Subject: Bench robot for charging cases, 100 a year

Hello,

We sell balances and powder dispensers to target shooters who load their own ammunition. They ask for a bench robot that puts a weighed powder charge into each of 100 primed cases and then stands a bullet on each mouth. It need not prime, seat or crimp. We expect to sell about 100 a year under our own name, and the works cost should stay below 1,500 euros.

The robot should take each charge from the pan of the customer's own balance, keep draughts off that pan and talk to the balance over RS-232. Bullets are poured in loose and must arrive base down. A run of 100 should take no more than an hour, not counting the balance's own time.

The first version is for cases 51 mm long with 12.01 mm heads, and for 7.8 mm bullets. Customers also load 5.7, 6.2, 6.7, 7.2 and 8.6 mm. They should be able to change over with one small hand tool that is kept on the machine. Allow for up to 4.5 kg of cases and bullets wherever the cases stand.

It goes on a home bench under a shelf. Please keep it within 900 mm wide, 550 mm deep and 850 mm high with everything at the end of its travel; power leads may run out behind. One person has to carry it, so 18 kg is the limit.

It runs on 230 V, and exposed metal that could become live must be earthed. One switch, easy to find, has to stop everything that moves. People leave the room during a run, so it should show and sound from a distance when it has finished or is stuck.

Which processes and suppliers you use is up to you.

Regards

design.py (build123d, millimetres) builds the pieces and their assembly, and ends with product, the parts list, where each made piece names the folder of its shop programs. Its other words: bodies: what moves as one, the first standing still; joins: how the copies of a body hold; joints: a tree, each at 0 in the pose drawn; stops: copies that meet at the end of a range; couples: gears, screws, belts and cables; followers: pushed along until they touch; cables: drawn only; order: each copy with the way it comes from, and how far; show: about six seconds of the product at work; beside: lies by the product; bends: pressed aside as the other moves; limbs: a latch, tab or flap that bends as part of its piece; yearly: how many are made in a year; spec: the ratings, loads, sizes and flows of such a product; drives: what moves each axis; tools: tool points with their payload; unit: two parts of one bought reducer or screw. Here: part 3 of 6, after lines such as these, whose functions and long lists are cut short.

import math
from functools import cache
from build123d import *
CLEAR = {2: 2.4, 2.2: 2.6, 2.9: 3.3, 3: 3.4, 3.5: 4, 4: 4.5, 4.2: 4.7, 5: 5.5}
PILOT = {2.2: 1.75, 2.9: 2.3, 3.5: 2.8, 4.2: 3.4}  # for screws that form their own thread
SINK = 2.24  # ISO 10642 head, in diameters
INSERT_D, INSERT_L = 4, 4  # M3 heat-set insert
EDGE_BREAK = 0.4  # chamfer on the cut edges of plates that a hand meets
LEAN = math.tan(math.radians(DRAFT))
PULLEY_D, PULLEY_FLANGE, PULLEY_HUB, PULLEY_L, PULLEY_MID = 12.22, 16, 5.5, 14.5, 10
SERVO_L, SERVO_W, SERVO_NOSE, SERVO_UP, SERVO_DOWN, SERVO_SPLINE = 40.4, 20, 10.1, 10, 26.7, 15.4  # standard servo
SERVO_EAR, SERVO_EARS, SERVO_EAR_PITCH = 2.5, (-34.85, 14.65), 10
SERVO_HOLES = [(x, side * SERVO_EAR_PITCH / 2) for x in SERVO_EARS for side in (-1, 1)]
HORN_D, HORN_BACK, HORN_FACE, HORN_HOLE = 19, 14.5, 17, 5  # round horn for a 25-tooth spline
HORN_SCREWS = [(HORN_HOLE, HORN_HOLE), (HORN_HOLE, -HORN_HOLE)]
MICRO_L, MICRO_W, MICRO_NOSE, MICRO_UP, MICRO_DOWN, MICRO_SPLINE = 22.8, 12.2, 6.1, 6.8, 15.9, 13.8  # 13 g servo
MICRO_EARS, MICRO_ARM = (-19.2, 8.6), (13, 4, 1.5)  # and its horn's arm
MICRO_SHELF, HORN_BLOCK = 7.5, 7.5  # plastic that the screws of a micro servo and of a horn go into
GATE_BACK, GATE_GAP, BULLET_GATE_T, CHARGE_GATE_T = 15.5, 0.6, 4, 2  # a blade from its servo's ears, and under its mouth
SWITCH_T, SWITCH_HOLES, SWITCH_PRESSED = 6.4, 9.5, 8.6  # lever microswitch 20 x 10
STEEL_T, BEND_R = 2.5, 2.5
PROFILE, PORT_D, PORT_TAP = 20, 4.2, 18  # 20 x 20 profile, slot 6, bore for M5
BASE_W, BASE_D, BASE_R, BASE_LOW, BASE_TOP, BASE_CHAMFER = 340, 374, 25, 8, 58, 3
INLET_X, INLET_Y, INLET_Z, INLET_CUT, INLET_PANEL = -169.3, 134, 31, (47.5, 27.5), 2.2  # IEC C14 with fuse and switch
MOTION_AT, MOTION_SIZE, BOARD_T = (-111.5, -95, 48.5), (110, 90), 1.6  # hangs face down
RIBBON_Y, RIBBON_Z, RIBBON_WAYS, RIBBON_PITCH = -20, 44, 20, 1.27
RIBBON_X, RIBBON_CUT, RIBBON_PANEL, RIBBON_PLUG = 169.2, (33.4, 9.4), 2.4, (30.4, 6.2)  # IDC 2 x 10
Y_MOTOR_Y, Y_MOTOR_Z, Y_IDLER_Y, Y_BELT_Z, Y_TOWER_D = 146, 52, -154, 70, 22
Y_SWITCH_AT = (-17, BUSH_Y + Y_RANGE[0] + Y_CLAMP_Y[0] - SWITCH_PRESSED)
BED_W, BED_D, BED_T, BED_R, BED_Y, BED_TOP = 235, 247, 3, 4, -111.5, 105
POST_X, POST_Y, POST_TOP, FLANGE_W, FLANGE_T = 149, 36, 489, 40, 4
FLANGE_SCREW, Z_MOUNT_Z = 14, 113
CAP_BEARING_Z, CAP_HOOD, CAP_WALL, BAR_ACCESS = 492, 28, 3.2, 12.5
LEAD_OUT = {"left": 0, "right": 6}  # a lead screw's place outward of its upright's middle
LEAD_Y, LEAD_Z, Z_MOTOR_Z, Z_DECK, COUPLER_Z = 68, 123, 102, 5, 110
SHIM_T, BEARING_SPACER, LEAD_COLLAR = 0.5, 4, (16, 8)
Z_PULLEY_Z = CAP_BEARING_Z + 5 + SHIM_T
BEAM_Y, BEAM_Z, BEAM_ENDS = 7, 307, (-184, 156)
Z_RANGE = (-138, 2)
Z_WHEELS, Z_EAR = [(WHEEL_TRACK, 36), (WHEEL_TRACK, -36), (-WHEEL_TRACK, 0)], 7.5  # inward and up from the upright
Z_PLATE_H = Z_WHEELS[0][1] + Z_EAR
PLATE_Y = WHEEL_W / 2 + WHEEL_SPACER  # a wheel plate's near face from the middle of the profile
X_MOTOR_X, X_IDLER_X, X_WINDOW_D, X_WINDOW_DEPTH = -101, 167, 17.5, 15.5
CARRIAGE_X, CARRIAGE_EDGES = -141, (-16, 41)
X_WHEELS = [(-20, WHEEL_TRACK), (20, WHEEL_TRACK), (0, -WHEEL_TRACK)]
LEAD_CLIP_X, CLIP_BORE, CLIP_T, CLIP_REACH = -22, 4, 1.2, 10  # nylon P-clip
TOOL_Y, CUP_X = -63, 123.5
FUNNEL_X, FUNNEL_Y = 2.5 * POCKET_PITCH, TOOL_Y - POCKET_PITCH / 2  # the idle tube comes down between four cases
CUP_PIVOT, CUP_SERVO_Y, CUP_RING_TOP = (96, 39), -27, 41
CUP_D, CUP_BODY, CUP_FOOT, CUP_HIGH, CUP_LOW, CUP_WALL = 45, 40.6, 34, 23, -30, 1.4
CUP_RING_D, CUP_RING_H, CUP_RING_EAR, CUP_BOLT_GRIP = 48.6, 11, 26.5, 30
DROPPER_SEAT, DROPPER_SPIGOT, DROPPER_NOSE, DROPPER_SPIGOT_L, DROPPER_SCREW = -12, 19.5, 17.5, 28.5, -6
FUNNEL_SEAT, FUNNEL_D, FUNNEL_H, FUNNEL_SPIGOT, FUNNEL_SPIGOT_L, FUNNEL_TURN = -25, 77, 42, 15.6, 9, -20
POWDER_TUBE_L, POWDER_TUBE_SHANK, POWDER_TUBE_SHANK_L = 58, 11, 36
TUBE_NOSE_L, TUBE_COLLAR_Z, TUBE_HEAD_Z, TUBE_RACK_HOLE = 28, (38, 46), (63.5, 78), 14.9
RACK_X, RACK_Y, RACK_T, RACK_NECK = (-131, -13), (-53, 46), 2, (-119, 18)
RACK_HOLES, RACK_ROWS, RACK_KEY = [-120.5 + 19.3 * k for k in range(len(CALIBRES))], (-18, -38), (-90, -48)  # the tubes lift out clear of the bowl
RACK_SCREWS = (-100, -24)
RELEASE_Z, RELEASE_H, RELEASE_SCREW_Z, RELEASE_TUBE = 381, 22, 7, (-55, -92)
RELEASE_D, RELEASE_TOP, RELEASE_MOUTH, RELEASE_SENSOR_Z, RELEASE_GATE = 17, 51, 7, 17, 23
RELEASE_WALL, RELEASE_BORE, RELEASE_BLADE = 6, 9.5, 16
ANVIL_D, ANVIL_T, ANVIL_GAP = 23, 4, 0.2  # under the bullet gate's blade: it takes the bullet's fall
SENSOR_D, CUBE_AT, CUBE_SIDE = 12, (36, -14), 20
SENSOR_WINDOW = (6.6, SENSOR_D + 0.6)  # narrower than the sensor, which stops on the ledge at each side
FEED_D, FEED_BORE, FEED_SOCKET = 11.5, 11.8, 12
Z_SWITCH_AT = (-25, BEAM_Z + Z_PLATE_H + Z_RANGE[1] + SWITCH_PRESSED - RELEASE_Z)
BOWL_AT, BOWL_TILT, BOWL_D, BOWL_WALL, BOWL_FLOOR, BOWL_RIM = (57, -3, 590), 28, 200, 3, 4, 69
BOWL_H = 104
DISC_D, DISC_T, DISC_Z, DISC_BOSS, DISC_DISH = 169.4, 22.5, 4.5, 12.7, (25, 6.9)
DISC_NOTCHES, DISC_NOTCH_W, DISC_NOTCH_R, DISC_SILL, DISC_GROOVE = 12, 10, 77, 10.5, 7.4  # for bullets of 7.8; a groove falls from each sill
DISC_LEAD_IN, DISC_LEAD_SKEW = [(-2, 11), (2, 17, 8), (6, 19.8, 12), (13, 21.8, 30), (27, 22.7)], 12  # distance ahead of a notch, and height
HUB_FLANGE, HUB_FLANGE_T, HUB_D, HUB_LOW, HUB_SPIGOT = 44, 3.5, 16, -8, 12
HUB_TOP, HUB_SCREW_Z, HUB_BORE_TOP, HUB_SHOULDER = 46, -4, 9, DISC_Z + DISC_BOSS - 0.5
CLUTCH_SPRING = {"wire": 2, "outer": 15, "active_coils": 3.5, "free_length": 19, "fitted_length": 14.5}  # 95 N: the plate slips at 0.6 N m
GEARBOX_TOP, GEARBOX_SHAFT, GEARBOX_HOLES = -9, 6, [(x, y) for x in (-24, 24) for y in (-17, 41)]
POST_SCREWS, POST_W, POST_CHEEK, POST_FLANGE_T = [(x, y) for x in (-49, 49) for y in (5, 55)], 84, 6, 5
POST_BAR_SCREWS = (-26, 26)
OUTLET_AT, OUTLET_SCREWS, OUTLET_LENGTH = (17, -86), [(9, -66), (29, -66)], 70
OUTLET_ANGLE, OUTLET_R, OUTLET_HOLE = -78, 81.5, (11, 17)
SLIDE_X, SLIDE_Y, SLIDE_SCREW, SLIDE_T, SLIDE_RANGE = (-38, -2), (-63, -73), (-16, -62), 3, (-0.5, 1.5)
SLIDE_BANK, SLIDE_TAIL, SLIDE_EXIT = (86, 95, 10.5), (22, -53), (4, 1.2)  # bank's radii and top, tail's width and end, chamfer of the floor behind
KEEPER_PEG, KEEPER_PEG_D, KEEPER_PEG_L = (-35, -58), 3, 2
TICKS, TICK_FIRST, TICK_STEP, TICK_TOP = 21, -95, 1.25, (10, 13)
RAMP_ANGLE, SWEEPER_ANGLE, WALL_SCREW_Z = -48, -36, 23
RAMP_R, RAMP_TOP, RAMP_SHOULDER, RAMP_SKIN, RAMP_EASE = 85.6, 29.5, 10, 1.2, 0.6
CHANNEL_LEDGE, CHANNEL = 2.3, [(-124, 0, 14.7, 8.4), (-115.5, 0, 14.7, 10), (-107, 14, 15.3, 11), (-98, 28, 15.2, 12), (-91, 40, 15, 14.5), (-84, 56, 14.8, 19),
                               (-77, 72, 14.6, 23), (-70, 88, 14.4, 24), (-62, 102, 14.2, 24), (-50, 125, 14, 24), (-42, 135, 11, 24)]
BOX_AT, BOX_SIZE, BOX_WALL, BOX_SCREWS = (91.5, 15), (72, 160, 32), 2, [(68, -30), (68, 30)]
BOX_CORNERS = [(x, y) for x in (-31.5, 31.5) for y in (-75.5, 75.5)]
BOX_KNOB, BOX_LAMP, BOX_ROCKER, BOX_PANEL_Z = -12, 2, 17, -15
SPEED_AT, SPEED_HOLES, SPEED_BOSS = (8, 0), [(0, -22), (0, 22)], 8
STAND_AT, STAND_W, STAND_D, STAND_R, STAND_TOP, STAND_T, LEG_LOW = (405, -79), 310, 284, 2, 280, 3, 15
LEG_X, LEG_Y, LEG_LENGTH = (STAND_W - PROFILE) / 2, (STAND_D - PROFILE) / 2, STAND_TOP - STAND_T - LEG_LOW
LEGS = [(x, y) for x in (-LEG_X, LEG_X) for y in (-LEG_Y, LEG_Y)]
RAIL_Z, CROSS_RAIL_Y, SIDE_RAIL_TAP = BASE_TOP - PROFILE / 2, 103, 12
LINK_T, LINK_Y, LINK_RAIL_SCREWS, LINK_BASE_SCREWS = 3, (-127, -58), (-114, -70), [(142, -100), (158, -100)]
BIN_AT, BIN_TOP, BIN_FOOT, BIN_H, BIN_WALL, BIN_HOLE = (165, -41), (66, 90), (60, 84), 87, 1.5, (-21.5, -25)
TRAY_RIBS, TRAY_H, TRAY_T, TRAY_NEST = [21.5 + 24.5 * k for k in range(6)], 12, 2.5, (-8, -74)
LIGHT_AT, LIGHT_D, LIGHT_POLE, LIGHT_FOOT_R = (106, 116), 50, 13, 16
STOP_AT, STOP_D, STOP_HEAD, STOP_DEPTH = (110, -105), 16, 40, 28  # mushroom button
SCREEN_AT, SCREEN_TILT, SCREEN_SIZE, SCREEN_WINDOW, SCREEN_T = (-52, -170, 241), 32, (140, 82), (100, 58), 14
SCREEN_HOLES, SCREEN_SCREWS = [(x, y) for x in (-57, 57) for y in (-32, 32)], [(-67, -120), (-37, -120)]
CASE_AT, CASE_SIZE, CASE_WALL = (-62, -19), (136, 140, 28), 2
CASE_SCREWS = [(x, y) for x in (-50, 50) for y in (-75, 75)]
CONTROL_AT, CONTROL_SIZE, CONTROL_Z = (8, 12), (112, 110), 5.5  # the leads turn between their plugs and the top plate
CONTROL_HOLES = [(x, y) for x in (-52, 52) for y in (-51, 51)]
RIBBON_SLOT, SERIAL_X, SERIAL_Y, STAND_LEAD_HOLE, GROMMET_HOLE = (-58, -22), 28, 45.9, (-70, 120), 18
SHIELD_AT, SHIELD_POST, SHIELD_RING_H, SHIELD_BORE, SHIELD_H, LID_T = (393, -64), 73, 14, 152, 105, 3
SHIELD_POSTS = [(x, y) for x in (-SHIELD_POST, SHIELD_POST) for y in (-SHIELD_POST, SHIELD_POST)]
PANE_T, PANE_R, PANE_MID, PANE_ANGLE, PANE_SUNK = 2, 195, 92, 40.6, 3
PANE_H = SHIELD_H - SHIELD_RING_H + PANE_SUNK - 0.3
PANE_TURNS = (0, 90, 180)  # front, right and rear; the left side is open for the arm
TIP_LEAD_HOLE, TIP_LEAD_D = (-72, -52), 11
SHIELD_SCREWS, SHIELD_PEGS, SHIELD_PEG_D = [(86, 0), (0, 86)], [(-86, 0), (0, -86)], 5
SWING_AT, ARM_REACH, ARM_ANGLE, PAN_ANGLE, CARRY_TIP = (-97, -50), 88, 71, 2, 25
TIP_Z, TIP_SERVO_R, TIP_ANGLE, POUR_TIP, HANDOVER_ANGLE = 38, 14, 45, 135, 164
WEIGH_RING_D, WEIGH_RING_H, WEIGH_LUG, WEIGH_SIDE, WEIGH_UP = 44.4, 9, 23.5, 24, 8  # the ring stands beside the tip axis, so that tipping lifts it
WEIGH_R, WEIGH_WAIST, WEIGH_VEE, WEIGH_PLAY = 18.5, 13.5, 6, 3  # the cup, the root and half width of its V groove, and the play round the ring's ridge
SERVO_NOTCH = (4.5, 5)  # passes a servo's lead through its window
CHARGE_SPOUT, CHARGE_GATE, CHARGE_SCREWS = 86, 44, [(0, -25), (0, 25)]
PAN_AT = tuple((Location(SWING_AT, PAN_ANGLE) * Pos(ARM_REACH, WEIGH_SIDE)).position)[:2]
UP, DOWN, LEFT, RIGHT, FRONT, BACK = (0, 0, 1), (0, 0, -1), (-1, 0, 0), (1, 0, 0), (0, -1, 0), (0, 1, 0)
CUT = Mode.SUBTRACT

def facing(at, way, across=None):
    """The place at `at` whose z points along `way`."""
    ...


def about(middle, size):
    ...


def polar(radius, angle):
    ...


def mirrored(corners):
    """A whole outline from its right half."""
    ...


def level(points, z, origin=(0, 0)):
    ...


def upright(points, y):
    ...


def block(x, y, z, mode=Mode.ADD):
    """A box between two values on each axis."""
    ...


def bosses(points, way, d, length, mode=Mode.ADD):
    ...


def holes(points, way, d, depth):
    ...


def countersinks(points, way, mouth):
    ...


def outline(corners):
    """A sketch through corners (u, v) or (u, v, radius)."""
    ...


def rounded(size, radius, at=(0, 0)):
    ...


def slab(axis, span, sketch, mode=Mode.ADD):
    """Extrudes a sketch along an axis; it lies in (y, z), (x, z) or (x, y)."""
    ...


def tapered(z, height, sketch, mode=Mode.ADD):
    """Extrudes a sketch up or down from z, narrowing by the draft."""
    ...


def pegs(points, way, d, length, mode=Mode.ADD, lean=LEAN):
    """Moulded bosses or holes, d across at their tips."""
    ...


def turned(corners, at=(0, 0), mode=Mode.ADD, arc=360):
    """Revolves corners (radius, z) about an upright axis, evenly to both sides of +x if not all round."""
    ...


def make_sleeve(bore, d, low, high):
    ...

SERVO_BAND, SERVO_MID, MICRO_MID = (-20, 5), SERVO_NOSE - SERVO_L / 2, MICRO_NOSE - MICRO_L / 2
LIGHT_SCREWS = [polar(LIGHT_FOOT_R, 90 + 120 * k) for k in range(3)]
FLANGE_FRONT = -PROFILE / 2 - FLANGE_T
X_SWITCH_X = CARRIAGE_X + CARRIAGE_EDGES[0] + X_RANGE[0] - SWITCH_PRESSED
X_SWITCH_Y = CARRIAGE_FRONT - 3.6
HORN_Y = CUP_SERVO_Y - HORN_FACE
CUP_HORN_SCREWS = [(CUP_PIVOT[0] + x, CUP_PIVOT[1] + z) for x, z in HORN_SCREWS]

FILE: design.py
CUP_BOLT = upright(CUP_HORN_SCREWS, HORN_Y - CUP_BOLT_GRIP)[1]
CUP_CLAMP = (CUP_X + CUP_RING_EAR, TOOL_Y - 4, CUP_RING_TOP - CUP_RING_H / 2)


def make_cup_ring():
    span, (x, z) = (CUP_RING_TOP - CUP_RING_H, CUP_RING_TOP), CUP_PIVOT
    with BuildPart() as ring:
        bosses([(CUP_X, TOOL_Y, span[0])], UP, CUP_RING_D, CUP_RING_H)
        slab("z", span, outline([(x + 2, HORN_Y), (x + 2, TOOL_Y + 4), (CUP_X, TOOL_Y), (CUP_X - 10, HORN_Y)]))
        slab("y", (HORN_Y - HORN_BLOCK, HORN_Y), rounded((6, 17), 2, (x + HORN_HOLE, z)))
        slab("y", (TOOL_Y - 4, TOOL_Y + 6), rounded((9, CUP_RING_H), 2, (CUP_CLAMP[0] - 1.5, CUP_CLAMP[2])))
        bosses([CUP_BOLT], BACK, 6, CUP_BOLT_GRIP)
        holes([(CUP_X, TOOL_Y, span[0])], UP, CUP_BODY, CUP_RING_H)
        block((CUP_X, CUP_X + 40), about(TOOL_Y, 2.4), span, CUT)
        holes([CUP_CLAMP], BACK, CLEAR[2.2], 4)
        holes([CUP_CLAMP], BACK, PILOT[2.2], 10)
        holes([CUP_CLAMP], FRONT, 4.6, 15)
        holes(upright(CUP_HORN_SCREWS[:1], HORN_Y), FRONT, PILOT[2.2], HORN_BLOCK)
        holes([CUP_BOLT], BACK, CLEAR[2], CUP_BOLT_GRIP)
        holes([CUP_BOLT], FRONT, 4.4, 10)
        holes([(x, HORN_Y, z)], FRONT, 6.2, 40)
    return ring.part


def make_tube_rack():
    (left, right), (front, back) = RACK_X, RACK_Y
    with BuildPart() as rack:
        slab("z", (0, RACK_T), outline([(left, front, 4), (right, front, 4), (right, back, 4), (RACK_NECK[0], back, 4), (*RACK_NECK, 2), (left, RACK_NECK[1], 4)]))
        holes([(x, RACK_ROWS[0], 0) for x in RACK_HOLES], UP, TUBE_RACK_HOLE, RACK_T)
        holes([(x, RACK_ROWS[1], 0) for x in RACK_HOLES], UP, POWDER_TUBE_SHANK + 0.3, RACK_T)
        holes([(*RACK_KEY, 0)], UP, 3.4, RACK_T)
        holes([(x, POST_Y, 0) for x in RACK_SCREWS], UP, CLEAR[3.5], RACK_T)
    return rack.part


# ---- Gates and release unit
def micro_seat(place):
    """Window and screw holes in the shelf under the ears of a micro servo whose frame is `place`."""
    middle = SERVO_EAR + MICRO_SHELF / 2
    with Locations(place * Pos(MICRO_MID, 0, middle)):
        Box(MICRO_L + 0.5, MICRO_W + 0.5, MICRO_SHELF, mode=CUT)
    with Locations(*[place * Pos(x, 0, middle) for x in MICRO_EARS]):
        Cylinder(PILOT[2.2] / 2, MICRO_SHELF, mode=CUT)


def make_gate(reach, blade, width, thickness):
    with BuildPart() as gate:
        with BuildSketch(Plane.XY.offset(GATE_BACK)):
            Circle(width / 2)
            with Locations((reach, 0)):
                Circle(blade / 2)
            with Locations((reach / 2, 0)):
                Rectangle(reach, width)
        extrude(amount=thickness)
        for side in (-1, 1):  # the horn's arm lies between these ribs
            block((4, 12), (side * (MICRO_ARM[1] / 2 + 0.15), side * 4), (GATE_BACK - MICRO_ARM[2], GATE_BACK))
        holes([(0, 0, GATE_BACK)], UP, CLEAR[2], thickness)
    return gate.part


def make_bullet_gate():
    return make_gate(RELEASE_GATE, RELEASE_BLADE, 12, BULLET_GATE_T)


def make_charge_gate():
    return make_gate(CHARGE_GATE, 14, 8, CHARGE_GATE_T)


RELEASE_SERVO = facing((RELEASE_TUBE[0], RELEASE_TUBE[1] + RELEASE_GATE, RELEASE_MOUTH - GATE_GAP + GATE_BACK), DOWN, FRONT)
SENSOR_FACE = (RELEASE_TUBE[0] - RELEASE_BORE / 2 - 0.25, RELEASE_TUBE[1], RELEASE_SENSOR_Z)
SENSOR_CLAMP = (SENSOR_FACE[0] - 8, RELEASE_TUBE[1], RELEASE_SENSOR_Z + SENSOR_D / 2 + 4.5)
CUBE_SCREWS = [(CUBE_AT[0] + 2, CUBE_AT[1] + y) for y in (-5, 5)]
Z_SWITCH_Y, SADDLE_FRONT = PLATE_Y - 2, FLANGE_FRONT - RELEASE_WALL

def make_release_bracket():
    (x, y), half = RELEASE_TUBE, FLANGE_W / 2 + 0.2
    shelf = RELEASE_SERVO.position.Z - SERVO_EAR
    stop = BEAM_Z + Z_PLATE_H + Z_RANGE[1] - RELEASE_Z
    anvil, jaw = RELEASE_MOUTH - GATE_GAP - BULLET_GATE_T - ANVIL_GAP, RELEASE_BLADE / 2 + 0.5
    with BuildPart() as bracket:
        slab("z", (0, RELEASE_H), rounded((2 * half + 8, RELEASE_WALL + 8), 1.5, (0, FLANGE_FRONT + 4 - RELEASE_WALL / 2)))
        block((-half, half), (FLANGE_FRONT, FLANGE_FRONT + FLANGE_T + 0.3), (0, RELEASE_H), CUT)
        block((-17, 17), (FLANGE_FRONT, 0), (0, RELEASE_H), CUT)
        for u in (-5, 5):
            slab("x", about(u, 3), outline([(SADDLE_FRONT, 0), (SADDLE_FRONT - 10, 0), (SADDLE_FRONT - 10, 3), (SADDLE_FRONT, RELEASE_H)]))
        holes([(u, SADDLE_FRONT, RELEASE_SCREW_Z) for u in (-FLANGE_SCREW, FLANGE_SCREW)], BACK, CLEAR[4], RELEASE_WALL)

        # Arm, tube and servo shelf
        slab("z", (RELEASE_MOUTH, RELEASE_H), outline([(x, y), (x + 9, y - 5), (x + 19, y + 8), (x + 19, y + 42), (-half + 1, SADDLE_FRONT + 1), (-half - 4, FLANGE_FRONT + 6), (x + 10, y + 48), (x + 10, y + 8)]))
        block((x - 9, x + 11), (y + 5, y + 47), (shelf - MICRO_SHELF, shelf))
        bosses([(x, y, RELEASE_MOUTH)], UP, RELEASE_D, RELEASE_TOP - RELEASE_MOUTH)
        bosses([(x, y, anvil - ANVIL_T)], UP, ANVIL_D, RELEASE_MOUTH + 3 - anvil + ANVIL_T)
        slab("z", (anvil, RELEASE_MOUTH), outline([(x - 15, y - jaw), (x + jaw, y - jaw, jaw), (x + jaw, y + 15), (x - 15, y + 15)]), CUT)  # the blade swings out to the left
        block((x - 15, x + jaw), (y + RELEASE_D / 2, y + 15), (RELEASE_MOUTH, RELEASE_MOUTH + 3), CUT)  # room for the horn
        bosses([(SENSOR_FACE[0] - 12, y, RELEASE_SENSOR_Z)], RIGHT, 16.6, 14)
        micro_seat(RELEASE_SERVO)
        slab("y", (y + 8.5, y + 11.5), rounded((44, 20), 2, (x - 30, RELEASE_SENSOR_Z)))  # guard
        slab("y", (y + 8.5, y + 11.5), rounded((33, 14), 1, (x - 32.5, RELEASE_SENSOR_Z)), CUT)
        block((x - 11, x - 7), (y, y + 10), (RELEASE_MOUTH + 3, RELEASE_SENSOR_Z + 9))
        holes([(x, y, RELEASE_TOP)], DOWN, RELEASE_BORE, RELEASE_TOP - anvil + ANVIL_T)
        countersinks([(x, y, anvil)], DOWN, RELEASE_BORE + 1)
        block(about(x, 2.5), (y - 10, y), (RELEASE_SENSOR_Z, RELEASE_TOP), CUT)  # shows the waiting bullet
        holes([(x, y, RELEASE_TOP)], DOWN, FEED_BORE, FEED_SOCKET)
        countersinks([(x, y, RELEASE_TOP)], DOWN, FEED_BORE + 1.5)
        slab("x", (SENSOR_FACE[0], x), rounded(SENSOR_WINDOW, 1, (y, RELEASE_SENSOR_Z)), CUT)
        bosses([SENSOR_CLAMP], DOWN, 8, 6)
        holes([SENSOR_FACE], LEFT, SENSOR_D + 0.3, 12)
        holes([SENSOR_CLAMP], DOWN, INSERT_D, 6)

        # Carriage sensor's arm; Z switch's pad and the beam's upper stop
        block((half, CUBE_AT[0] + CUBE_SIDE / 2), about(CUBE_AT[1], CUBE_SIDE), (-3, 0))
        slab("y", about(CUBE_AT[1], 3), outline([(half + 3, 0), (CUBE_AT[0] + 8, 0), (half + 3, 16)]))
        holes(level(CUBE_SCREWS, 0), DOWN, CLEAR[3], 3)
        block((-half - 4, -half), (FLANGE_FRONT, Z_SWITCH_Y), (0, RELEASE_H))
        slab("y", (2, Z_SWITCH_Y), outline([(-35, -23), (-11, -23), (-11, -10), (-half, RELEASE_H), (-half - 4, RELEASE_H), (-35, -12)]))
        block((-14.6, -11), (Z_SWITCH_Y - 3, Z_SWITCH_Y + 5.5), (stop, -14))
        holes([(u, Z_SWITCH_Y, Z_SWITCH_AT[1]) for u in about(Z_SWITCH_AT[0], SWITCH_HOLES)], FRONT, PILOT[2.2], Z_SWITCH_Y - 2)
    return bracket.part


# ---- Collator
TILT = Rot(-BOWL_TILT, 0, 0)
WALL_IN, WALL_OUT = BOWL_D / 2 - BOWL_WALL, BOWL_D / 2


def flared(radius, z):
    """A point of the bowl's wall, which opens by the draft."""
    return radius + (z - BOWL_FLOOR) * LEAN, z


WALL_SCREWS = [(RAMP_ANGLE, WALL_SCREW_Z), (SWEEPER_ANGLE, WALL_SCREW_Z)]
SWEEPER_SEAT = WALL_OUT + 5
RIM = Plane(TILT.inverse() * Pos(0, 0, BOWL_RIM))  # level


def slide_face(play, end):
    """The slide plate from above, or with play its notch in the floor."""
    (left, right), (left_y, right_y) = SLIDE_X, SLIDE_Y
    return outline([(left - play, end), (right + play, end), (right + play, right_y), (left - play, left_y)])


@cache
def bowl_skin():
    with BuildPart() as skin:
        turned([(0, 0), (*flared(WALL_OUT, 0), 3), flared(WALL_OUT, BOWL_H), (0, BOWL_H)])
        split(bisect_by=RIM, keep=Keep.BOTTOM)
        pegs(level(GEARBOX_HOLES, 0), DOWN, 9.5, -GEARBOX_TOP)
        tapered(0, BOWL_FLOOR, slide_face(0.1, -WALL_OUT - 2), CUT)
        tapered(0, BOWL_FLOOR + 1.5, Rot(0, 0, OUTLET_ANGLE) * rounded(OUTLET_HOLE, 3, (OUTLET_R, 0)), CUT)
        pegs([(*KEEPER_PEG, 0)], UP, KEEPER_PEG_D + 0.15, KEEPER_PEG_L + 0.3, CUT)
        for k in range(TICKS):  # the scale; every fifth tick is longer
            pegs([(*polar(WALL_OUT + 0.15, TICK_FIRST + TICK_STEP * k), 0)], UP, 0.8, TICK_TOP[k % 5 == 0], CUT)
    return skin.part


@cache
def bowl_moulding():
    floor = (GEARBOX_HOLES + POST_SCREWS, 4), (OUTLET_SCREWS + BOX_SCREWS, 3)
    with BuildPart() as bowl:
        add(bowl_skin())
        turned([(0, BOWL_FLOOR), (WALL_IN, BOWL_FLOOR, 1.2), flared(WALL_IN, BOWL_H), (0, BOWL_H)], mode=CUT)
        for points, d in floor:
            pegs(level(points, BOWL_FLOOR), DOWN, CLEAR[d] - 0.1, BOWL_FLOOR - GEARBOX_TOP, CUT, LEAN / 2)
            countersinks(level(points, BOWL_FLOOR), DOWN, d * SINK)
        pegs([(0, 0, BOWL_FLOOR)], DOWN, HUB_FLANGE + 1, BOWL_FLOOR, CUT)
        holes([(*SLIDE_SCREW, 0)], UP, INSERT_D, BOWL_FLOOR)
        run, drop = SLIDE_EXIT  # bullets leave the slide plate up a chamfer
        slab("y", (-RAMP_R - 2, SLIDE_Y[1] - 1), outline([(SLIDE_X[1], BOWL_FLOOR - drop), (SLIDE_X[1] + run, BOWL_FLOOR), (SLIDE_X[1], BOWL_FLOOR)]), CUT)
    return bowl.part


def make_bowl():
    with BuildPart() as bowl:
        add(bowl_moulding())
        for angle, z in WALL_SCREWS:
            holes([(*polar(WALL_IN - 1, angle), z)], (*polar(1, angle), 0), CLEAR[2.9], 6)
    return bowl.part


def make_feeder_plate():  # other calibres take a plate of their own
    """Bullets slide down a lead-in or along a groove, and stand in the notches. The ramp levers one that stands on its nose over the sill, and it slides back."""
    rim, (foot, floor), half = DISC_D / 2, DISC_DISH, DISC_NOTCH_W / 2
    notch = outline([(foot, DISC_GROOVE), (DISC_NOTCH_R, DISC_SILL), (DISC_NOTCH_R, 0), (rim + 1, 0), (rim + 1, DISC_T + 1), (foot, DISC_T + 1)])
    lead_in = outline(DISC_LEAD_IN + [(DISC_LEAD_IN[-1][0], DISC_T + 1), (DISC_LEAD_IN[0][0], DISC_T + 1)])
    with BuildPart(mode=Mode.PRIVATE) as pocket:
        slab("y", (-half, half), notch)
        extrude(Location((DISC_NOTCH_R, half, 0), (0, 0, DISC_LEAD_SKEW)) * (Plane.YZ * lead_in), amount=12, dir=(*polar(1, DISC_LEAD_SKEW), 0))
    with BuildPart() as plate:
        turned([(HUB_SPIGOT / 2 + 0.15, HUB_FLANGE_T), (HUB_FLANGE / 2 + 0.2, HUB_FLANGE_T), (HUB_FLANGE / 2 + 0.2, 0), (foot + 3, 0), (foot + 3, floor - 2.5), (DISC_NOTCH_R - 4, DISC_SILL - 3), (DISC_NOTCH_R - 4, 0),
                (rim, 0), (rim, DISC_T), (DISC_NOTCH_R - 1, DISC_T), (foot, floor), (12, floor), (9, DISC_BOSS), (HUB_SPIGOT / 2 + 0.15, DISC_BOSS)])
        with PolarLocations(0, DISC_NOTCHES):
            add(pocket.part, mode=CUT)
    return plate.part


def hub_profile():
    """The outside, from the lower end up."""
    face = DISC_Z + HUB_FLANGE_T
    return [(HUB_D / 2, HUB_LOW), (HUB_D / 2, DISC_Z), (HUB_FLANGE / 2, DISC_Z), (HUB_FLANGE / 2, face), (HUB_SPIGOT / 2, face), (HUB_SPIGOT / 2, HUB_SHOULDER - 0.5), (HUB_SPIGOT / 2 - 0.5, HUB_SHOULDER), (4, HUB_SHOULDER), (4, HUB_TOP - 1), (3, HUB_TOP)]


def make_clutch_hub():
    r = GEARBOX_SHAFT / 2
    with BuildPart() as hub:
        turned([(0, HUB_BORE_TOP + 1.8), (r, HUB_BORE_TOP), (r, HUB_LOW)] + hub_profile() + [(0, HUB_TOP)])
        holes([(0, 0, HUB_SCREW_Z)], RIGHT, 3, HUB_D)
    return hub.part


def make_clutch_spring():
    outer = CLUTCH_SPRING["outer"]
    return make_sleeve(outer - 2 * CLUTCH_SPRING["wire"], outer, 0, CLUTCH_SPRING["fitted_length"])


BAR_AT = (POST_Y - BOWL_AT[1], POST_TOP - BOWL_AT[2])  # the top bar's underside, in y and z from the bowl


def make_collator_post():
    """Upright, with its origin under the bowl's floor."""
    (y, z), half = BAR_AT, PROFILE / 2 + 0.2
    ends = [(TILT * Pos(0, v, 0)).position for v in (-5, 65)]
    with BuildPart() as post:
        block(about(0, POST_W), (y - half - 4, y + half + 5), (z - 2, z + PROFILE + 4))
        block(about(0, POST_W), (y - half - 4, y - half), (z, z + 45))
        block(about(0, POST_W), (y + half + 1, y + half + 5), (z, z + 62))
        for side in (-1, 1):
            cheek = (side * (POST_W / 2 - POST_CHEEK), side * POST_W / 2)
            slab("x", cheek, outline([(y - half - 4, z + PROFILE), (y + half + 5, z + PROFILE), (ends[1].Y, ends[1].Z), (ends[0].Y, ends[0].Z), (y - half - 8, z + 55, 30)]))
            with Locations(TILT * Pos(side * (POST_W / 2 + 3.5), 30, -POST_FLANGE_T / 2)):
                Box(19, 70, POST_FLANGE_T)
        with Locations(*[TILT * Pos(*at, -POST_FLANGE_T / 2) for at in POST_SCREWS]):
            Cylinder(CLEAR[4] / 2, POST_FLANGE_T, mode=CUT)
        block(about(0, POST_W), (y - half, y + PROFILE / 2), (z - 2, z + PROFILE), CUT)
        holes([(u, y, z + PROFILE / 2) for u in POST_BAR_SCREWS], BACK, CLEAR[4.2], PROFILE)
    return post.part


OUTLET_FLANGE = 6


def make_outlet():
    """Upright, with its origin under the floor's hole."""
    seat = FEED_SOCKET - OUTLET_LENGTH
    screws = [(x - OUTLET_AT[0], y - OUTLET_AT[1]) for x, y in OUTLET_SCREWS]
    with BuildPart() as outlet:
        turned([(0, -OUTLET_LENGTH), (8.5, -OUTLET_LENGTH), (9, -48), (14, -14), (14, 12), (0, 12)])
        slab("y", (-3, 3), outline(mirrored([(8, -64), (16, -56, 2), (20, -34, 2), (8, -34)])))
        split(bisect_by=Plane(TILT), keep=Keep.BOTTOM)
        extrude(TILT * rounded((36, 38), 6, (2, 6)), amount=-OUTLET_FLANGE)
        turned([(0, -OUTLET_LENGTH), (FEED_BORE / 2 + 0.7, -OUTLET_LENGTH), (FEED_BORE / 2, 0.7 - OUTLET_LENGTH), (FEED_BORE / 2, seat), (RELEASE_BORE / 2, seat), (RELEASE_BORE / 2, -48), (12, -14), (12, 14), (0, 14)], mode=CUT)
        with Locations(*[TILT * Pos(*at, 0) for at in screws]):
            Cylinder(INSERT_D / 2, 2 * INSERT_L, mode=CUT)
            Cylinder(CLEAR[3] / 2, 2 * OUTLET_FLANGE - 2, mode=CUT)
    return outlet.part


def channel(stations, ease=0):
    """The room in which a bullet's nose swings out and up; `ease` widens the first station."""
    with BuildPart(mode=Mode.PRIVATE) as room:
        sections = []
        for angle, lean, depth, width in stations:
            side = outline([(CHANNEL_LEDGE - ease, -depth - ease), (width + ease, -depth - ease), (width + ease, 22), (CHANNEL_LEDGE - ease, 22)])
            sections.append(Rot(0, 0, angle) * (Plane.XZ * (Location((DISC_NOTCH_R, DISC_Z + DISC_SILL), lean) * side)))
            ease = 0
        loft(sections)
        bosses([(0, 0, -BOWL_H)], UP, 2 * (WALL_IN - RAMP_SKIN), 2 * BOWL_H, Mode.INTERSECT)
    return room.part


def make_slide_plate():
    """The nose guide. A bullet's base crosses it on the ledge; a nose drops off the ledge into the channel. It is slid in for blunter noses."""
    (inner, outer, top), (tail, end), (x, y) = SLIDE_BANK, SLIDE_TAIL, SLIDE_SCREW
    face, (low, high) = Pos(0, SLIDE_RANGE[0] - 0.2) * slide_face(-0.2, -WALL_OUT - 0.5), SLIDE_RANGE
    with BuildPart() as plate:
        turned([(inner, 0), (outer - 1, 0), (outer - 1, BOWL_FLOOR + 1), (outer, BOWL_FLOOR + 2), (outer, top), (inner, top)])  # relieved for the wall's fillet
        slab("z", (0, top), face, Mode.INTERSECT)
        slab("z", (-SLIDE_T, BOWL_FLOOR - 0.2), face)
        add(channel(CHANNEL[:6]), mode=CUT)
        block(about(x, tail), (min(SLIDE_Y) - 1, end), (-SLIDE_T, 0))
        slab("z", (-SLIDE_T, 0), rounded((CLEAR[3], 3 + high - low), 1.5, (x, y + (low + high) / 2)), CUT)
    return plate.part


def make_slide_keeper():
    (tail, end), x = SLIDE_TAIL, SLIDE_SCREW[0]
    with BuildPart() as keeper:
        slab("z", (-2 * SLIDE_T, -SLIDE_T), outline([(SLIDE_X[0] - 3, 2.5 - WALL_OUT), (SLIDE_X[1], 2.5 - WALL_OUT), (SLIDE_X[1], end, 4), (SLIDE_X[0] - 3, end, 4)]))
        for side in (-1, 1):  # guides for the slide's tail
            block(about(x + side * (tail / 2 + 1.2), 2), (max(SLIDE_Y), end - 4), (-SLIDE_T, -0.3))
        bosses([(*KEEPER_PEG, -SLIDE_T)], UP, KEEPER_PEG_D, SLIDE_T + KEEPER_PEG_L)
        holes([(*SLIDE_SCREW, -SLIDE_T)], DOWN, CLEAR[3], SLIDE_T)
    return keeper.part


def make_turning_ramp():  # nose-down bullets go back on the heap and are not turned in their notches
    """Lines the wall and closes the notches. From the slide plate on, its channel lifts a bullet's nose until it lies in the plate's groove."""
    wall, top, low = WALL_IN - 0.3, RAMP_TOP + RAMP_SHOULDER, BOWL_FLOOR
    with BuildPart(mode=Mode.PRIVATE) as over_slide:
        add(channel(CHANNEL[:6]))
        block((-WALL_OUT, SLIDE_X[1]), about(0, BOWL_D), (-BOWL_H, BOWL_H), Mode.INTERSECT)
    with BuildPart() as ramp:
        turned([(RAMP_R, low), (wall - 1.5, low), (wall, low + 1.5), flared(wall, top), (RAMP_R, RAMP_TOP)])
        pad = Plane.XZ * outline([(wall - 1, low + 8), flared(WALL_IN, low + 8), flared(WALL_IN, RAMP_TOP), (wall - 1, RAMP_TOP)])
        revolve(Rot(0, 0, RAMP_ANGLE - 4) * pad, Axis.Z, SWEEPER_ANGLE - RAMP_ANGLE + 8)
        hollow = Plane.XZ * outline([(RAMP_R + 2.5, low + 2.5), (WALL_OUT, low + 2.5), (WALL_OUT, top - 1), (RAMP_R + 2.5, RAMP_TOP - 1)])
        revolve(Rot(0, 0, SWEEPER_ANGLE + 8) * hollow, Axis.Z, 344 + CHANNEL[0][0] - SWEEPER_ANGLE, mode=CUT)
        split(bisect_by=RIM.offset(-0.5), keep=Keep.BOTTOM)
        add([over_slide.part, channel([(CHANNEL[4][0] - 1.5, *CHANNEL[4][1:])] + CHANNEL[5:], RAMP_EASE)], mode=CUT)
        slab("z", (0, SLIDE_BANK[2] + 0.3), slide_face(0.1, -WALL_OUT), CUT)
        for angle, z in WALL_SCREWS:
            holes([(*polar(WALL_OUT, angle), z)], (*polar(-1, angle), 0), PILOT[2.9], 10.5)
    return ramp.part


def make_sweeper():
    """Straddles the wall, and sweeps off what rides on the ramp's shoulder."""
    foot = RAMP_TOP + RAMP_SHOULDER + 1
    with BuildPart() as sweeper:
        slab("y", (-8, 8), outline([(WALL_IN - 7, foot - 5), (WALL_IN - 1, foot), (WALL_IN + 1, foot), (WALL_IN + 1, 12), (WALL_OUT + 8, 12), (WALL_OUT + 11, 20, 4), (WALL_OUT + 11, 49, 4), (WALL_OUT + 4, 55), (WALL_IN - 7, 55, 3)]))
        turned([flared(WALL_IN - 0.3, 0), flared(WALL_OUT, 0), flared(WALL_OUT, 51.5), flared(WALL_IN - 0.3, 51.5)], mode=CUT, arc=30)
        holes([(SWEEPER_SEAT, 0, WALL_SCREW_Z)], RIGHT, 6, 8)
        holes([(WALL_OUT - 1, 0, WALL_SCREW_Z)], RIGHT, CLEAR[2.9], 8)
    return sweeper.part


BOX_FRONT, BOX_DEEP = -BOX_SIZE[1] / 2, BOX_SIZE[2] - BOX_WALL
BOX_MOUNTS = [(x - BOX_AT[0], y - BOX_AT[1]) for x, y in BOX_SCREWS]


def make_control_box():
    w, d, _ = BOX_SIZE
    with BuildPart() as box:
        slab("z", (-BOX_DEEP, 0), rounded((w, d), 4))
        slab("z", (-BOX_DEEP, -BOX_WALL), rounded((w - 2 * BOX_WALL, d - 2 * BOX_WALL), 2), CUT)
        bosses(level(BOX_CORNERS, -BOX_DEEP), UP, 7, BOX_DEEP - 1)
        holes(level(BOX_CORNERS, -BOX_DEEP), UP, PILOT[2.2], 8)
        bosses(level(SPEED_HOLES, -BOX_WALL, SPEED_AT), DOWN, 7, SPEED_BOSS)
        holes(level(SPEED_HOLES, -BOX_WALL, SPEED_AT), DOWN, PILOT[2.9], SPEED_BOSS)
        holes(level(BOX_MOUNTS, 0), DOWN, CLEAR[3], BOX_WALL)
        holes([(BOX_KNOB, BOX_FRONT, BOX_PANEL_Z)], BACK, 7.2, BOX_WALL)
        holes([(BOX_LAMP, BOX_FRONT, BOX_PANEL_Z)], BACK, 3.05, BOX_WALL)
        block(about(BOX_ROCKER, 13.5), (BOX_FRONT, BOX_FRONT + BOX_WALL), about(BOX_PANEL_Z, 8.5), CUT)
        holes([(-18, -BOX_FRONT, BOX_PANEL_Z)], FRONT, 5, BOX_WALL)  # lead from the controller
        holes([(-w / 2, -45, -22)], RIGHT, 6, BOX_WALL)  # motor leads
    return box.part


def make_control_box_lid():
    with BuildPart() as lid:
        slab("z", (-BOX_WALL, 0), rounded(BOX_SIZE[:2], 4))
        chamfer(lid.edges().group_by(Axis.Z)[0], 1)
        holes(level(BOX_CORNERS, 0), DOWN, CLEAR[2.2], BOX_WALL)
    return lid.part


# ---- Stand
UNDER_TOP, LEG_HOLE, LEG_SINK = STAND_TOP - STAND_T, 7, 11
CASE_MOUNTS, CASE_LUG = [(CASE_AT[0] + x, CASE_AT[1] + y) for x, y in CASE_SCREWS], 7
SHIELD_ON_TOP = (SHIELD_AT[0] - STAND_AT[0], SHIELD_AT[1] - STAND_AT[1])


def make_top_plate():
    with BuildPart() as plate:
        slab("z", (-STAND_T, 0), rounded((STAND_W, STAND_D), STAND_R))
        chamfer(plate.faces().filter_by(Plane.XY).edges(), EDGE_BREAK)
        holes(level(LEGS, 0), DOWN, LEG_HOLE, STAND_T)
        countersinks(level(LEGS, 0), DOWN, LEG_SINK)
        holes(level(SCREEN_SCREWS, 0), DOWN, CLEAR[3], STAND_T)
        countersinks(level(SCREEN_SCREWS, 0), DOWN, 3 * SINK)
        holes(level(CASE_MOUNTS, 0), DOWN, 3, STAND_T)
        holes(level(SHIELD_SCREWS, 0, SHIELD_ON_TOP), DOWN, CLEAR[3], STAND_T)
        with BuildSketch():  # a hole and a slot locate the shield, and with it the cup arm
            with Locations(*level(SHIELD_PEGS[:1], 0, SHIELD_ON_TOP)):
                Circle(SHIELD_PEG_D / 2 + 0.15)
            with Locations(*level(SHIELD_PEGS[1:], 0, SHIELD_ON_TOP)):
                SlotCenterToCenter(1.5, SHIELD_PEG_D + 0.3, -45)
        extrude(amount=-STAND_T, mode=CUT)
        holes(level(LIGHT_SCREWS, 0, LIGHT_AT), DOWN, CLEAR[3], STAND_T)
        holes([(*LIGHT_AT, 0), (*STAND_LEAD_HOLE, 0)], DOWN, GROMMET_HOLE, STAND_T)
        holes([(*STOP_AT, 0)], DOWN, STOP_D + 0.3, STAND_T)
    return plate.part


LINK_RAIL_X = STAND_AT[0] - LEG_X


def make_link_plate():
    (x, y), (front, back) = BIN_AT, LINK_Y
    nest = (BIN_FOOT[0] + 0.6, BIN_FOOT[1] + 0.6)
    edge = BASE_W / 2 + 0.5
    with BuildPart() as link:
        slab("z", (0, LINK_T), outline([(x - 34, front, 4), (LINK_RAIL_X + 14, front, 3), (LINK_RAIL_X + 14, back, 3), (x - 34, back)]))
        slab("z", (0, LINK_T + 4), rounded((nest[0] + 6, nest[1] + 6), 7, BIN_AT))
        slab("z", (LINK_T, LINK_T + 4), rounded(nest, 4.3, BIN_AT), CUT)
        slab("y", (front, front + 4), outline([(edge, 0), (edge, -24), (edge + 4, -24), (edge + 48, 0)]))
        holes(level(LINK_BASE_SCREWS, 0), UP, CLEAR[3.5], LINK_T)
        holes([(LINK_RAIL_X, v, 0) for v in LINK_RAIL_SCREWS], UP, CLEAR[4], LINK_T)
    return link.part


def make_bin():
    with BuildPart() as tub:
        loft([rounded(BIN_FOOT, 4), Pos(0, 0, BIN_H) * rounded(BIN_TOP, 4)])
        inside = [(w - 2 * BIN_WALL, d - 2 * BIN_WALL) for w, d in (BIN_FOOT, BIN_TOP)]
        loft([Pos(0, 0, BIN_WALL) * rounded(inside[0], 2.5), Pos(0, 0, BIN_H) * rounded(inside[1], 2.5)], mode=CUT)
    return tub.part


def make_bin_lid():
    w, d = BIN_TOP
    with BuildPart() as lid:
        slab("z", (-6, 2), rounded((w + 3.4, d + 3.4), 5.7))
        slab("z", (-6, 0), rounded((w + 0.4, d + 0.4), 4.2), CUT)
        holes([(*BIN_HOLE, 0)], UP, 20, 2)
    return lid.part


def make_ribbed_tray():
    reach = CROSS_RAIL_Y + PROFILE / 2
    x, y = TRAY_NEST
    with BuildPart() as tray:
        slab("z", (0, TRAY_T), outline([(x - 26, -reach, 12), (TRAY_RIBS[-1] + 2, -reach), (TRAY_RIBS[-1] + 2, reach), (x + 12, reach, 3), (x + 12, y + 44, 6), (x - 26, y + 44, 12)]))
        for at in TRAY_RIBS:
            slab("x", about(at, 3), outline(mirrored([(reach, 0), (reach - 4, TRAY_H, 5)])))
        for side in (-1, 1):  # they drop between the cross rails
            block((x + 20, LEG_X - 15), (side * (reach - PROFILE - 3.5), side * (reach - PROFILE - 0.5)), (-4, 0))
        slab("z", (0, 9), rounded((52, 64), 12, (x, y - 7)))
        holes([(x, y, 9)], DOWN, CUP_FOOT + 1, 9 - TRAY_T)
    return tray.part


def make_controller_housing():
    w, d, h = CASE_SIZE
    with BuildPart() as case:
        slab("z", (0, h), rounded((w, d), 5))
        fillet(case.edges().group_by(Axis.Z)[0], 2)
        slab("z", (CASE_WALL, h), rounded((w - 2 * CASE_WALL, d - 2 * CASE_WALL), 3), CUT)
        for x, y in CASE_SCREWS:
            slab("z", (h - CASE_LUG, h), rounded((10, 11), 2, (x, y - math.copysign(0.5, y))))
        holes(level(CASE_SCREWS, h), DOWN, CLEAR[3], CASE_LUG)
        bosses(level(CONTROL_HOLES, CASE_WALL, CONTROL_AT), UP, 7, CONTROL_Z - CASE_WALL)
        holes(level(CONTROL_HOLES, CONTROL_Z, CONTROL_AT), DOWN, PILOT[2.9], CONTROL_Z)
        slab("z", (0, CASE_WALL), rounded((9, 34), 2, RIBBON_SLOT), CUT)  # passes the ribbon's plug
        block(about(SERIAL_X, 32), (d / 2 - 3, d / 2), (CONTROL_Z + 1, h - 5), CUT)  # D-sub 9 to the balance
        block(about(-24, 32), (d / 2 - 3, d / 2), (h - 12, h), CUT)  # leads to the shield, light and collator
        block(about(34, 18), (-d / 2, 3 - d / 2), (h - 12, h), CUT)  # leads to the screen and the stop button
        for k in range(6):  # vents
            block((w / 2 - 3, w / 2), about(-25 + 10 * k, 3), (10, h - 5), CUT)
    return case.part


def make_screen_bezel():
    w, h = SCREEN_SIZE
    with BuildPart() as bezel:
        slab("z", (-SCREEN_T, 0), rounded(SCREEN_SIZE, 5))
        chamfer(bezel.edges().group_by(Axis.Z)[-1], 2)
        slab("z", (-SCREEN_T, -2.2), rounded((w - 5, h - 5), 2.5), CUT)
        slab("z", (-3, 0), rounded(SCREEN_WINDOW, 0.5), CUT)
        bosses(level(SCREEN_HOLES, -2), DOWN, 6, 4)
        holes(level(SCREEN_HOLES, -6), UP, PILOT[2.2], 5.2)
    return bezel.part


SCREEN_LEAN = Rot(90 - SCREEN_TILT, 0, 0)
SCREEN_SEAT = -10.5


def make_screen_back():
    w, h = SCREEN_SIZE
    y, z = SCREEN_SCREWS[0][1] - SCREEN_AT[1], UNDER_TOP - SCREEN_AT[2]
    with BuildPart() as back:
        slab("x", (-22, 22), Rot(0, 0, SCREEN_TILT - 90) * outline([(8, 0), (y - 14, z), (y + 19, z), (y + 19, z - 6), (y - 8, z - 11, 6)]))
        split(bisect_by=Plane.XY.offset(-SCREEN_T), keep=Keep.BOTTOM)
        slab("z", (-SCREEN_T, 2 - SCREEN_T), rounded((w - 5.6, h - 5.6), 2.5))
        bosses(level(SCREEN_HOLES, -SCREEN_T), UP, 8, SCREEN_T - 6 - BOARD_T)
        holes(level(SCREEN_HOLES, -SCREEN_T), UP, CLEAR[2.2], SCREEN_T)
        holes(level(SCREEN_HOLES, SCREEN_SEAT), DOWN, 4.8, 4)
        holes([(31, 12, -SCREEN_T)], UP, 15, 2)  # passes the lead's plug
        with Locations(*[SCREEN_LEAN.inverse() * Pos(x - SCREEN_AT[0], y, z) for x, _ in SCREEN_SCREWS]):
            Cylinder(INSERT_D / 2, 2 * INSERT_L, mode=CUT)
            Cylinder(CLEAR[3] / 2, 12, mode=CUT)
    return back.part


# ---- Draft shield and cup arm
def shield_face():
    """A square with bulging sides and cut corners."""
    with BuildSketch() as face:
        with BuildLine():
            for quarter in range(4):
                a, b, c, d = ((Rot(0, 0, 90 * quarter) * Pos(*p)).position for p in ((87, -69), (99, 0), (87, 69), (69, 87)))
                ThreePointArc(a, b, c)
                Line(c, d)
        make_face()
    return face.sketch


def pane_band(turn, play, span, mode):
    """A pane's arc, with `play` on each side and end; unturned, it is the front one."""
    section = Plane.XZ * outline([(PANE_R + side * (PANE_T / 2 + play), z) for side, z in ((-1, span[0]), (1, span[0]), (1, span[1]), (-1, span[1]))])
    arc = PANE_ANGLE + 2 * math.degrees(play / PANE_R)
    place = Rot(0, 0, turn) * Location((0, PANE_R - PANE_MID, 0), (0, 0, -90 - arc / 2))
    revolve(place * section, Axis(place.position, UP), arc, mode=mode)


def make_shield_ring():
    with BuildPart() as ring:
        slab("z", (0, SHIELD_RING_H), shield_face())
        slab("z", (SHIELD_RING_H - 4, SHIELD_RING_H + 6), rounded((32, 8), 1.5, (0, -PANE_MID - 6)))
        turned([(0, 0), (SHIELD_BORE / 2, 0), (SHIELD_BORE / 2, SHIELD_RING_H - 4), (SHIELD_BORE / 2 + 5, SHIELD_RING_H), (0, SHIELD_RING_H)], mode=CUT)
        for turn in PANE_TURNS:
            pane_band(turn, 0.25, (SHIELD_RING_H - PANE_SUNK, SHIELD_RING_H), CUT)
        holes(level(SHIELD_POSTS, 0), UP, CLEAR[2.9], SHIELD_RING_H)
        holes(level(SHIELD_POSTS, 0), UP, 6.2, SHIELD_RING_H - 5)
        for at in SHIELD_PEGS:
            turned([(0, 0.5 - STAND_T), (SHIELD_PEG_D / 2 - 0.6, 0.5 - STAND_T), (SHIELD_PEG_D / 2, 1.1 - STAND_T), (SHIELD_PEG_D / 2, 0), (0, 0)], at)
        holes(level(SHIELD_SCREWS, 0), UP, INSERT_D, INSERT_L)
        holes(level(SHIELD_SCREWS, 0), UP, CLEAR[3], INSERT_L + 2)
    return ring.part


@cache
def make_shield_post():
    """The front right one, from the shield's middle."""
    at = (SHIELD_POST, -SHIELD_POST)
    with BuildPart() as post:
        slab("z", (SHIELD_RING_H, SHIELD_H), Location((*at, 0), (0, 0, 45)) * rounded((22, 9), 1))
        for turn in (0, 90):
            pane_band(turn, 0.25, (SHIELD_RING_H, SHIELD_H), CUT)
        holes([(*at, SHIELD_RING_H)], UP, PILOT[2.9], 10)
        holes([(*at, SHIELD_H)], DOWN, PILOT[2.9], 9)
    return post.part


@cache
def make_shield_pane():
    with BuildPart() as pane:
        pane_band(0, 0, (0, PANE_H), Mode.ADD)
    return pane.part


SWING_SERVO = facing((*SWING_AT, SHIELD_H + LID_T + SERVO_EAR), DOWN, BACK)
SWING_SCREWS = [(SWING_AT[0] + y, SWING_AT[1] + x) for x, y in SERVO_HOLES]
CHARGE_SERVO = facing((CHARGE_GATE, 0, CHARGE_SPOUT - GATE_GAP + GATE_BACK), DOWN, FRONT)
CHARGE_MOUTH, COLLAR_D, COLLAR_H = 24, 40, 8

def make_shield_lid():
    with BuildPart() as lid:
        with BuildSketch():
            add(shield_face())
            with Locations((SWING_AT[0] + 8, SWING_AT[1] + SERVO_MID)):
                RectangleRounded(46, 68, 8)
            with Locations((SWING_AT[0], SWING_AT[1] + SERVO_MID)):
                RectangleRounded(SERVO_W + 0.5, SERVO_L + 0.5, 1, mode=CUT)
            with Locations((PAN_AT[0] + CHARGE_GATE, PAN_AT[1] - MICRO_MID)):
                RectangleRounded(MICRO_W + 2, MICRO_L + 2, 1.5, mode=CUT)
        extrude(amount=LID_T)
        holes(level(SHIELD_POSTS, 0) + level(CHARGE_SCREWS, 0, PAN_AT) + level(SWING_SCREWS, 0), UP, CLEAR[3], LID_T)
        holes([(*PAN_AT, 0)], UP, CHARGE_MOUTH, LID_T)
        holes([(*TIP_LEAD_HOLE, 0)], UP, TIP_LEAD_D, LID_T)
    return lid.part


def make_lid_collar():
    with BuildPart() as collar:
        turned([(CHARGE_MOUTH / 2, 0), (COLLAR_D / 2, 0), (COLLAR_D / 2, COLLAR_H), (CHARGE_MOUTH / 2, COLLAR_H)])
    return collar.part


def make_charge_funnel():
    shelf = CHARGE_SERVO.position.Z - SERVO_EAR
    with BuildPart() as funnel:
        turned([(0, CHARGE_SPOUT), (7.5, CHARGE_SPOUT), (7.5, 89), (20, SHIELD_H - 7, 6), (22, SHIELD_H), (0, SHIELD_H)])
        slab("z", (SHIELD_H - 8, SHIELD_H), rounded((9, 59), 4))
        slab("z", (shelf - MICRO_SHELF, shelf), outline([(0, -6), (CHARGE_GATE - 12, -6), (CHARGE_GATE - 9, -13), (CHARGE_GATE + 9, -13, 3), (CHARGE_GATE + 9, 24, 3), (CHARGE_GATE - 9, 24), (CHARGE_GATE - 14, 8), (0, 8)]))
        block((0, CHARGE_GATE - 9), (-2, 2), (shelf, SHIELD_H))
        turned([(0, CHARGE_SPOUT), (4, CHARGE_SPOUT), (4, 89), (17, SHIELD_H - 3), (17, SHIELD_H), (0, SHIELD_H)], mode=CUT)
        micro_seat(CHARGE_SERVO)
        holes(level(CHARGE_SCREWS, SHIELD_H), DOWN, PILOT[2.9], 8)
    return funnel.part


ARM_TOP = SWING_SERVO.position.Z - HORN_FACE
TIP_SCREWS = [(TIP_SERVO_R, y, TIP_Z - x) for x, y in SERVO_HOLES]


def make_arm_bracket():
    """The arm points along +x; heights count from the stand's top."""
    low, half, nose = TIP_Z - SERVO_EARS[1] - 5, SERVO_W / 2 + 3.5, TIP_Z - SERVO_NOSE
    with BuildPart() as bracket:
        slab("y", (-half, half), outline([(TIP_SERVO_R, low, 3), (TIP_SERVO_R, ARM_TOP, 3), (-10, ARM_TOP, 3), (-10, ARM_TOP - HORN_BLOCK), (-3, ARM_TOP - 14), (-3, low + 8), (4, low)]))
        block((-20, TIP_SERVO_R - 7.5), about(0, SERVO_W + 0.6), (low, ARM_TOP - HORN_BLOCK), CUT)
        block((0, TIP_SERVO_R), about(0, SERVO_W + 0.6), about(TIP_Z - SERVO_MID, SERVO_L + 0.6), CUT)
        block((0, TIP_SERVO_R), about(0, SERVO_NOTCH[1]), (nose - SERVO_NOTCH[0], nose), CUT)
        holes(TIP_SCREWS, LEFT, PILOT[2.9], 7.5)
        holes([(0, 0, ARM_TOP)], DOWN, 6.2, HORN_BLOCK)
        holes(level(HORN_SCREWS, ARM_TOP), DOWN, PILOT[2.2], HORN_BLOCK)
    return bracket.part


FORK_REACH = ARM_REACH - TIP_SERVO_R - HORN_FACE
WEIGH_AT, WEIGH_SPAN = (FORK_REACH, WEIGH_SIDE), about(WEIGH_UP, WEIGH_RING_H)
LUG_SPAN = (FORK_REACH - 7.5, FORK_REACH + 3)
KEEPER_SCREWS = [(LUG_SPAN[1], y, WEIGH_UP) for y in about(WEIGH_SIDE, 2 * WEIGH_LUG)]


def half_ring(toward):
    bosses([(*WEIGH_AT, WEIGH_SPAN[0])], UP, WEIGH_RING_D, WEIGH_RING_H)
    slab("x", LUG_SPAN, rounded((2 * WEIGH_LUG + 7, WEIGH_RING_H), 2, (WEIGH_SIDE, WEIGH_UP)))
    block((FORK_REACH, FORK_REACH - 30 * toward), about(WEIGH_SIDE, 60), WEIGH_SPAN, CUT)


def ring_bore():
    """A ridge, whose flanks match the cup's V groove."""
    ridge, (low, high) = WEIGH_WAIST + WEIGH_PLAY, about(WEIGH_UP, 2 * WEIGH_VEE)
    turned([(0, low), (WEIGH_R + WEIGH_PLAY, low), (ridge, WEIGH_UP), (WEIGH_R + WEIGH_PLAY, high), (0, high)], WEIGH_AT, CUT)


def make_cup_fork():
    """From the horn's face along +x."""
    with BuildPart() as fork:
        half_ring(-1)
        bosses([(0, 0, 0)], RIGHT, HORN_D + 1, HORN_BLOCK)
        slab("z", WEIGH_SPAN, outline([(0, -6), (HORN_BLOCK + 4, -6, 12), (FORK_REACH - 15, WEIGH_SIDE - 14), (FORK_REACH - 18, WEIGH_SIDE + 3), (HORN_BLOCK + 4, 7, 12), (0, 7)]))
        ring_bore()
        holes([(0, 0, 0)], RIGHT, 6.2, HORN_BLOCK)
        holes([(0, y, x) for x, y in HORN_SCREWS], RIGHT, PILOT[2.2], HORN_BLOCK)
        holes(KEEPER_SCREWS, LEFT, PILOT[2.2], LUG_SPAN[1] - LUG_SPAN[0])
    return fork.part


def make_cup_keeper():
    with BuildPart() as keeper:
        half_ring(1)
        ring_bore()
        holes(KEEPER_SCREWS, LEFT, CLEAR[2.2], LUG_SPAN[1] - FORK_REACH)
        holes(KEEPER_SCREWS, RIGHT, 4.6, 15)
    return keeper.part


def make_weighing_cup():
    """It hangs centred on the ring's ridge. Tipping back to level sets it down on the balance's pan, where it stands free of the ring all round."""
    r, t = WEIGH_R, CUP_WALL
    with BuildPart() as cup:
        turned([(0, -28), (12.8, -28), (13.5, -27.3), (13.5, -26), (11, -24.5), (11.5, -20), (15.5, -18), (15.5, -11), (r, -8), (r, -WEIGH_VEE), (WEIGH_WAIST, 0), (r, WEIGH_VEE), (r, 21.5),
                (r - t, 21.5), (r - t, WEIGH_VEE + 5), (WEIGH_WAIST - t, 1), (WEIGH_WAIST - t, -14), (10, -19), (9.4, -26, 2), (0, -26)])
    return cup.part


# ---- Places
def on(frame, points, way, across=None):
    return [frame * facing(point, way, across) for point in points]


def behind(places, distance):
    """Where the nuts go, for screws at `places`."""
    return [place * facing((0, 0, -distance), DOWN, RIGHT) for place in places]


def switch_screws(frame):
    return on(frame, [(x, 0, SWITCH_T) for x in about(0, SWITCH_HOLES)], UP)


def micro_screws(frame):
    return on(frame, [(x, 0, 0) for x in MICRO_EARS], DOWN)


def horn_screws(frame):
    return on(frame, level(HORN_SCREWS, HORN_BACK), DOWN)


def pulley_screw(frame, reach):
    return frame * facing((reach, 0, PULLEY_HUB / 2), RIGHT)


BENCH = Location()
COVER, BED = Pos(0, 0, BASE_LOW), Pos(0, BED_Y, 0)
INLET = facing((INLET_X, INLET_Y, INLET_Z), LEFT, DOWN)
RIBBON_PORT = facing((RIBBON_X, RIBBON_Y, RIBBON_Z), RIGHT, BACK)
MOTION = facing(MOTION_AT, DOWN, RIGHT)
Y_MOTOR, Y_PULLEY, Y_IDLER = Pos(0, Y_MOTOR_Y, Y_MOTOR_Z), Pos(0, Y_MOTOR_Y, Y_BELT_Z - PULLEY_MID), Pos(0, Y_IDLER_Y, Y_BELT_Z)
Y_SWITCH = Pos(*Y_SWITCH_AT, BASE_TOP)
LEFT_POST, RIGHT_POST = Pos(-POST_X, POST_Y, 0), Pos(POST_X, POST_Y, 0)
LEAD_X = (-POST_X - LEAD_OUT["left"], POST_X + LEAD_OUT["right"])
LEADS = [Pos(x, LEAD_Y, 0) for x in LEAD_X]
Z_MOTOR = LEADS[0] * Location((0, 0, Z_MOTOR_Z), (0, 0, 180))
COUPLER = LEADS[0] * Location((0, 0, COUPLER_Z), (0, 0, 180))
Z_PULLEYS = [lead * Location((0, 0, Z_PULLEY_Z), (0, 0, turn)) for lead, turn in zip(LEADS, (0, 180))]
COLLARS = [lead * Pos(0, 0, CAP_BEARING_Z - BEARING_SPACER) for lead in LEADS]
BRACKETS = [post * Pos(0, 0, BEAM_Z) for post in (LEFT_POST, RIGHT_POST)]
BEAM, CARRIAGE = Pos(0, BEAM_Y, BEAM_Z), Pos(CARRIAGE_X, BEAM_Y, BEAM_Z)
X_MOTOR = BEAM * facing((X_MOTOR_X, PROFILE / 2 + STEEL_T, 0), FRONT, RIGHT)
X_PULLEY, X_IDLER = BEAM * facing((X_MOTOR_X, PULLEY_MID, 0), FRONT, RIGHT), BEAM * facing((X_IDLER_X, 0, 0), FRONT, RIGHT)
LEAD_CLIP = BEAM * facing((LEAD_CLIP_X, PROFILE / 2, 0), BACK, RIGHT)
X_SWITCH = BEAM * facing((X_SWITCH_X, X_SWITCH_Y, 0), FRONT, DOWN)
Z_AXLES = [bracket * facing((side * u, 0, w), FRONT, UP) for bracket, side in zip(BRACKETS, (1, -1)) for u, w in Z_WHEELS]
X_AXLES = on(CARRIAGE, upright(X_WHEELS, 0), BACK, RIGHT)
AXLES = Z_AXLES + X_AXLES  # every third one is eccentric
CUP_SERVO = CARRIAGE * facing((CUP_PIVOT[0], CUP_SERVO_Y, CUP_PIVOT[1]), FRONT, RIGHT)
DROPPER, FUNNEL = CARRIAGE * Pos(0, TOOL_Y, DROPPER_SEAT), CARRIAGE * Pos(FUNNEL_X, FUNNEL_Y, FUNNEL_SEAT)
RACK_TOP = POST_TOP + PROFILE + RACK_T
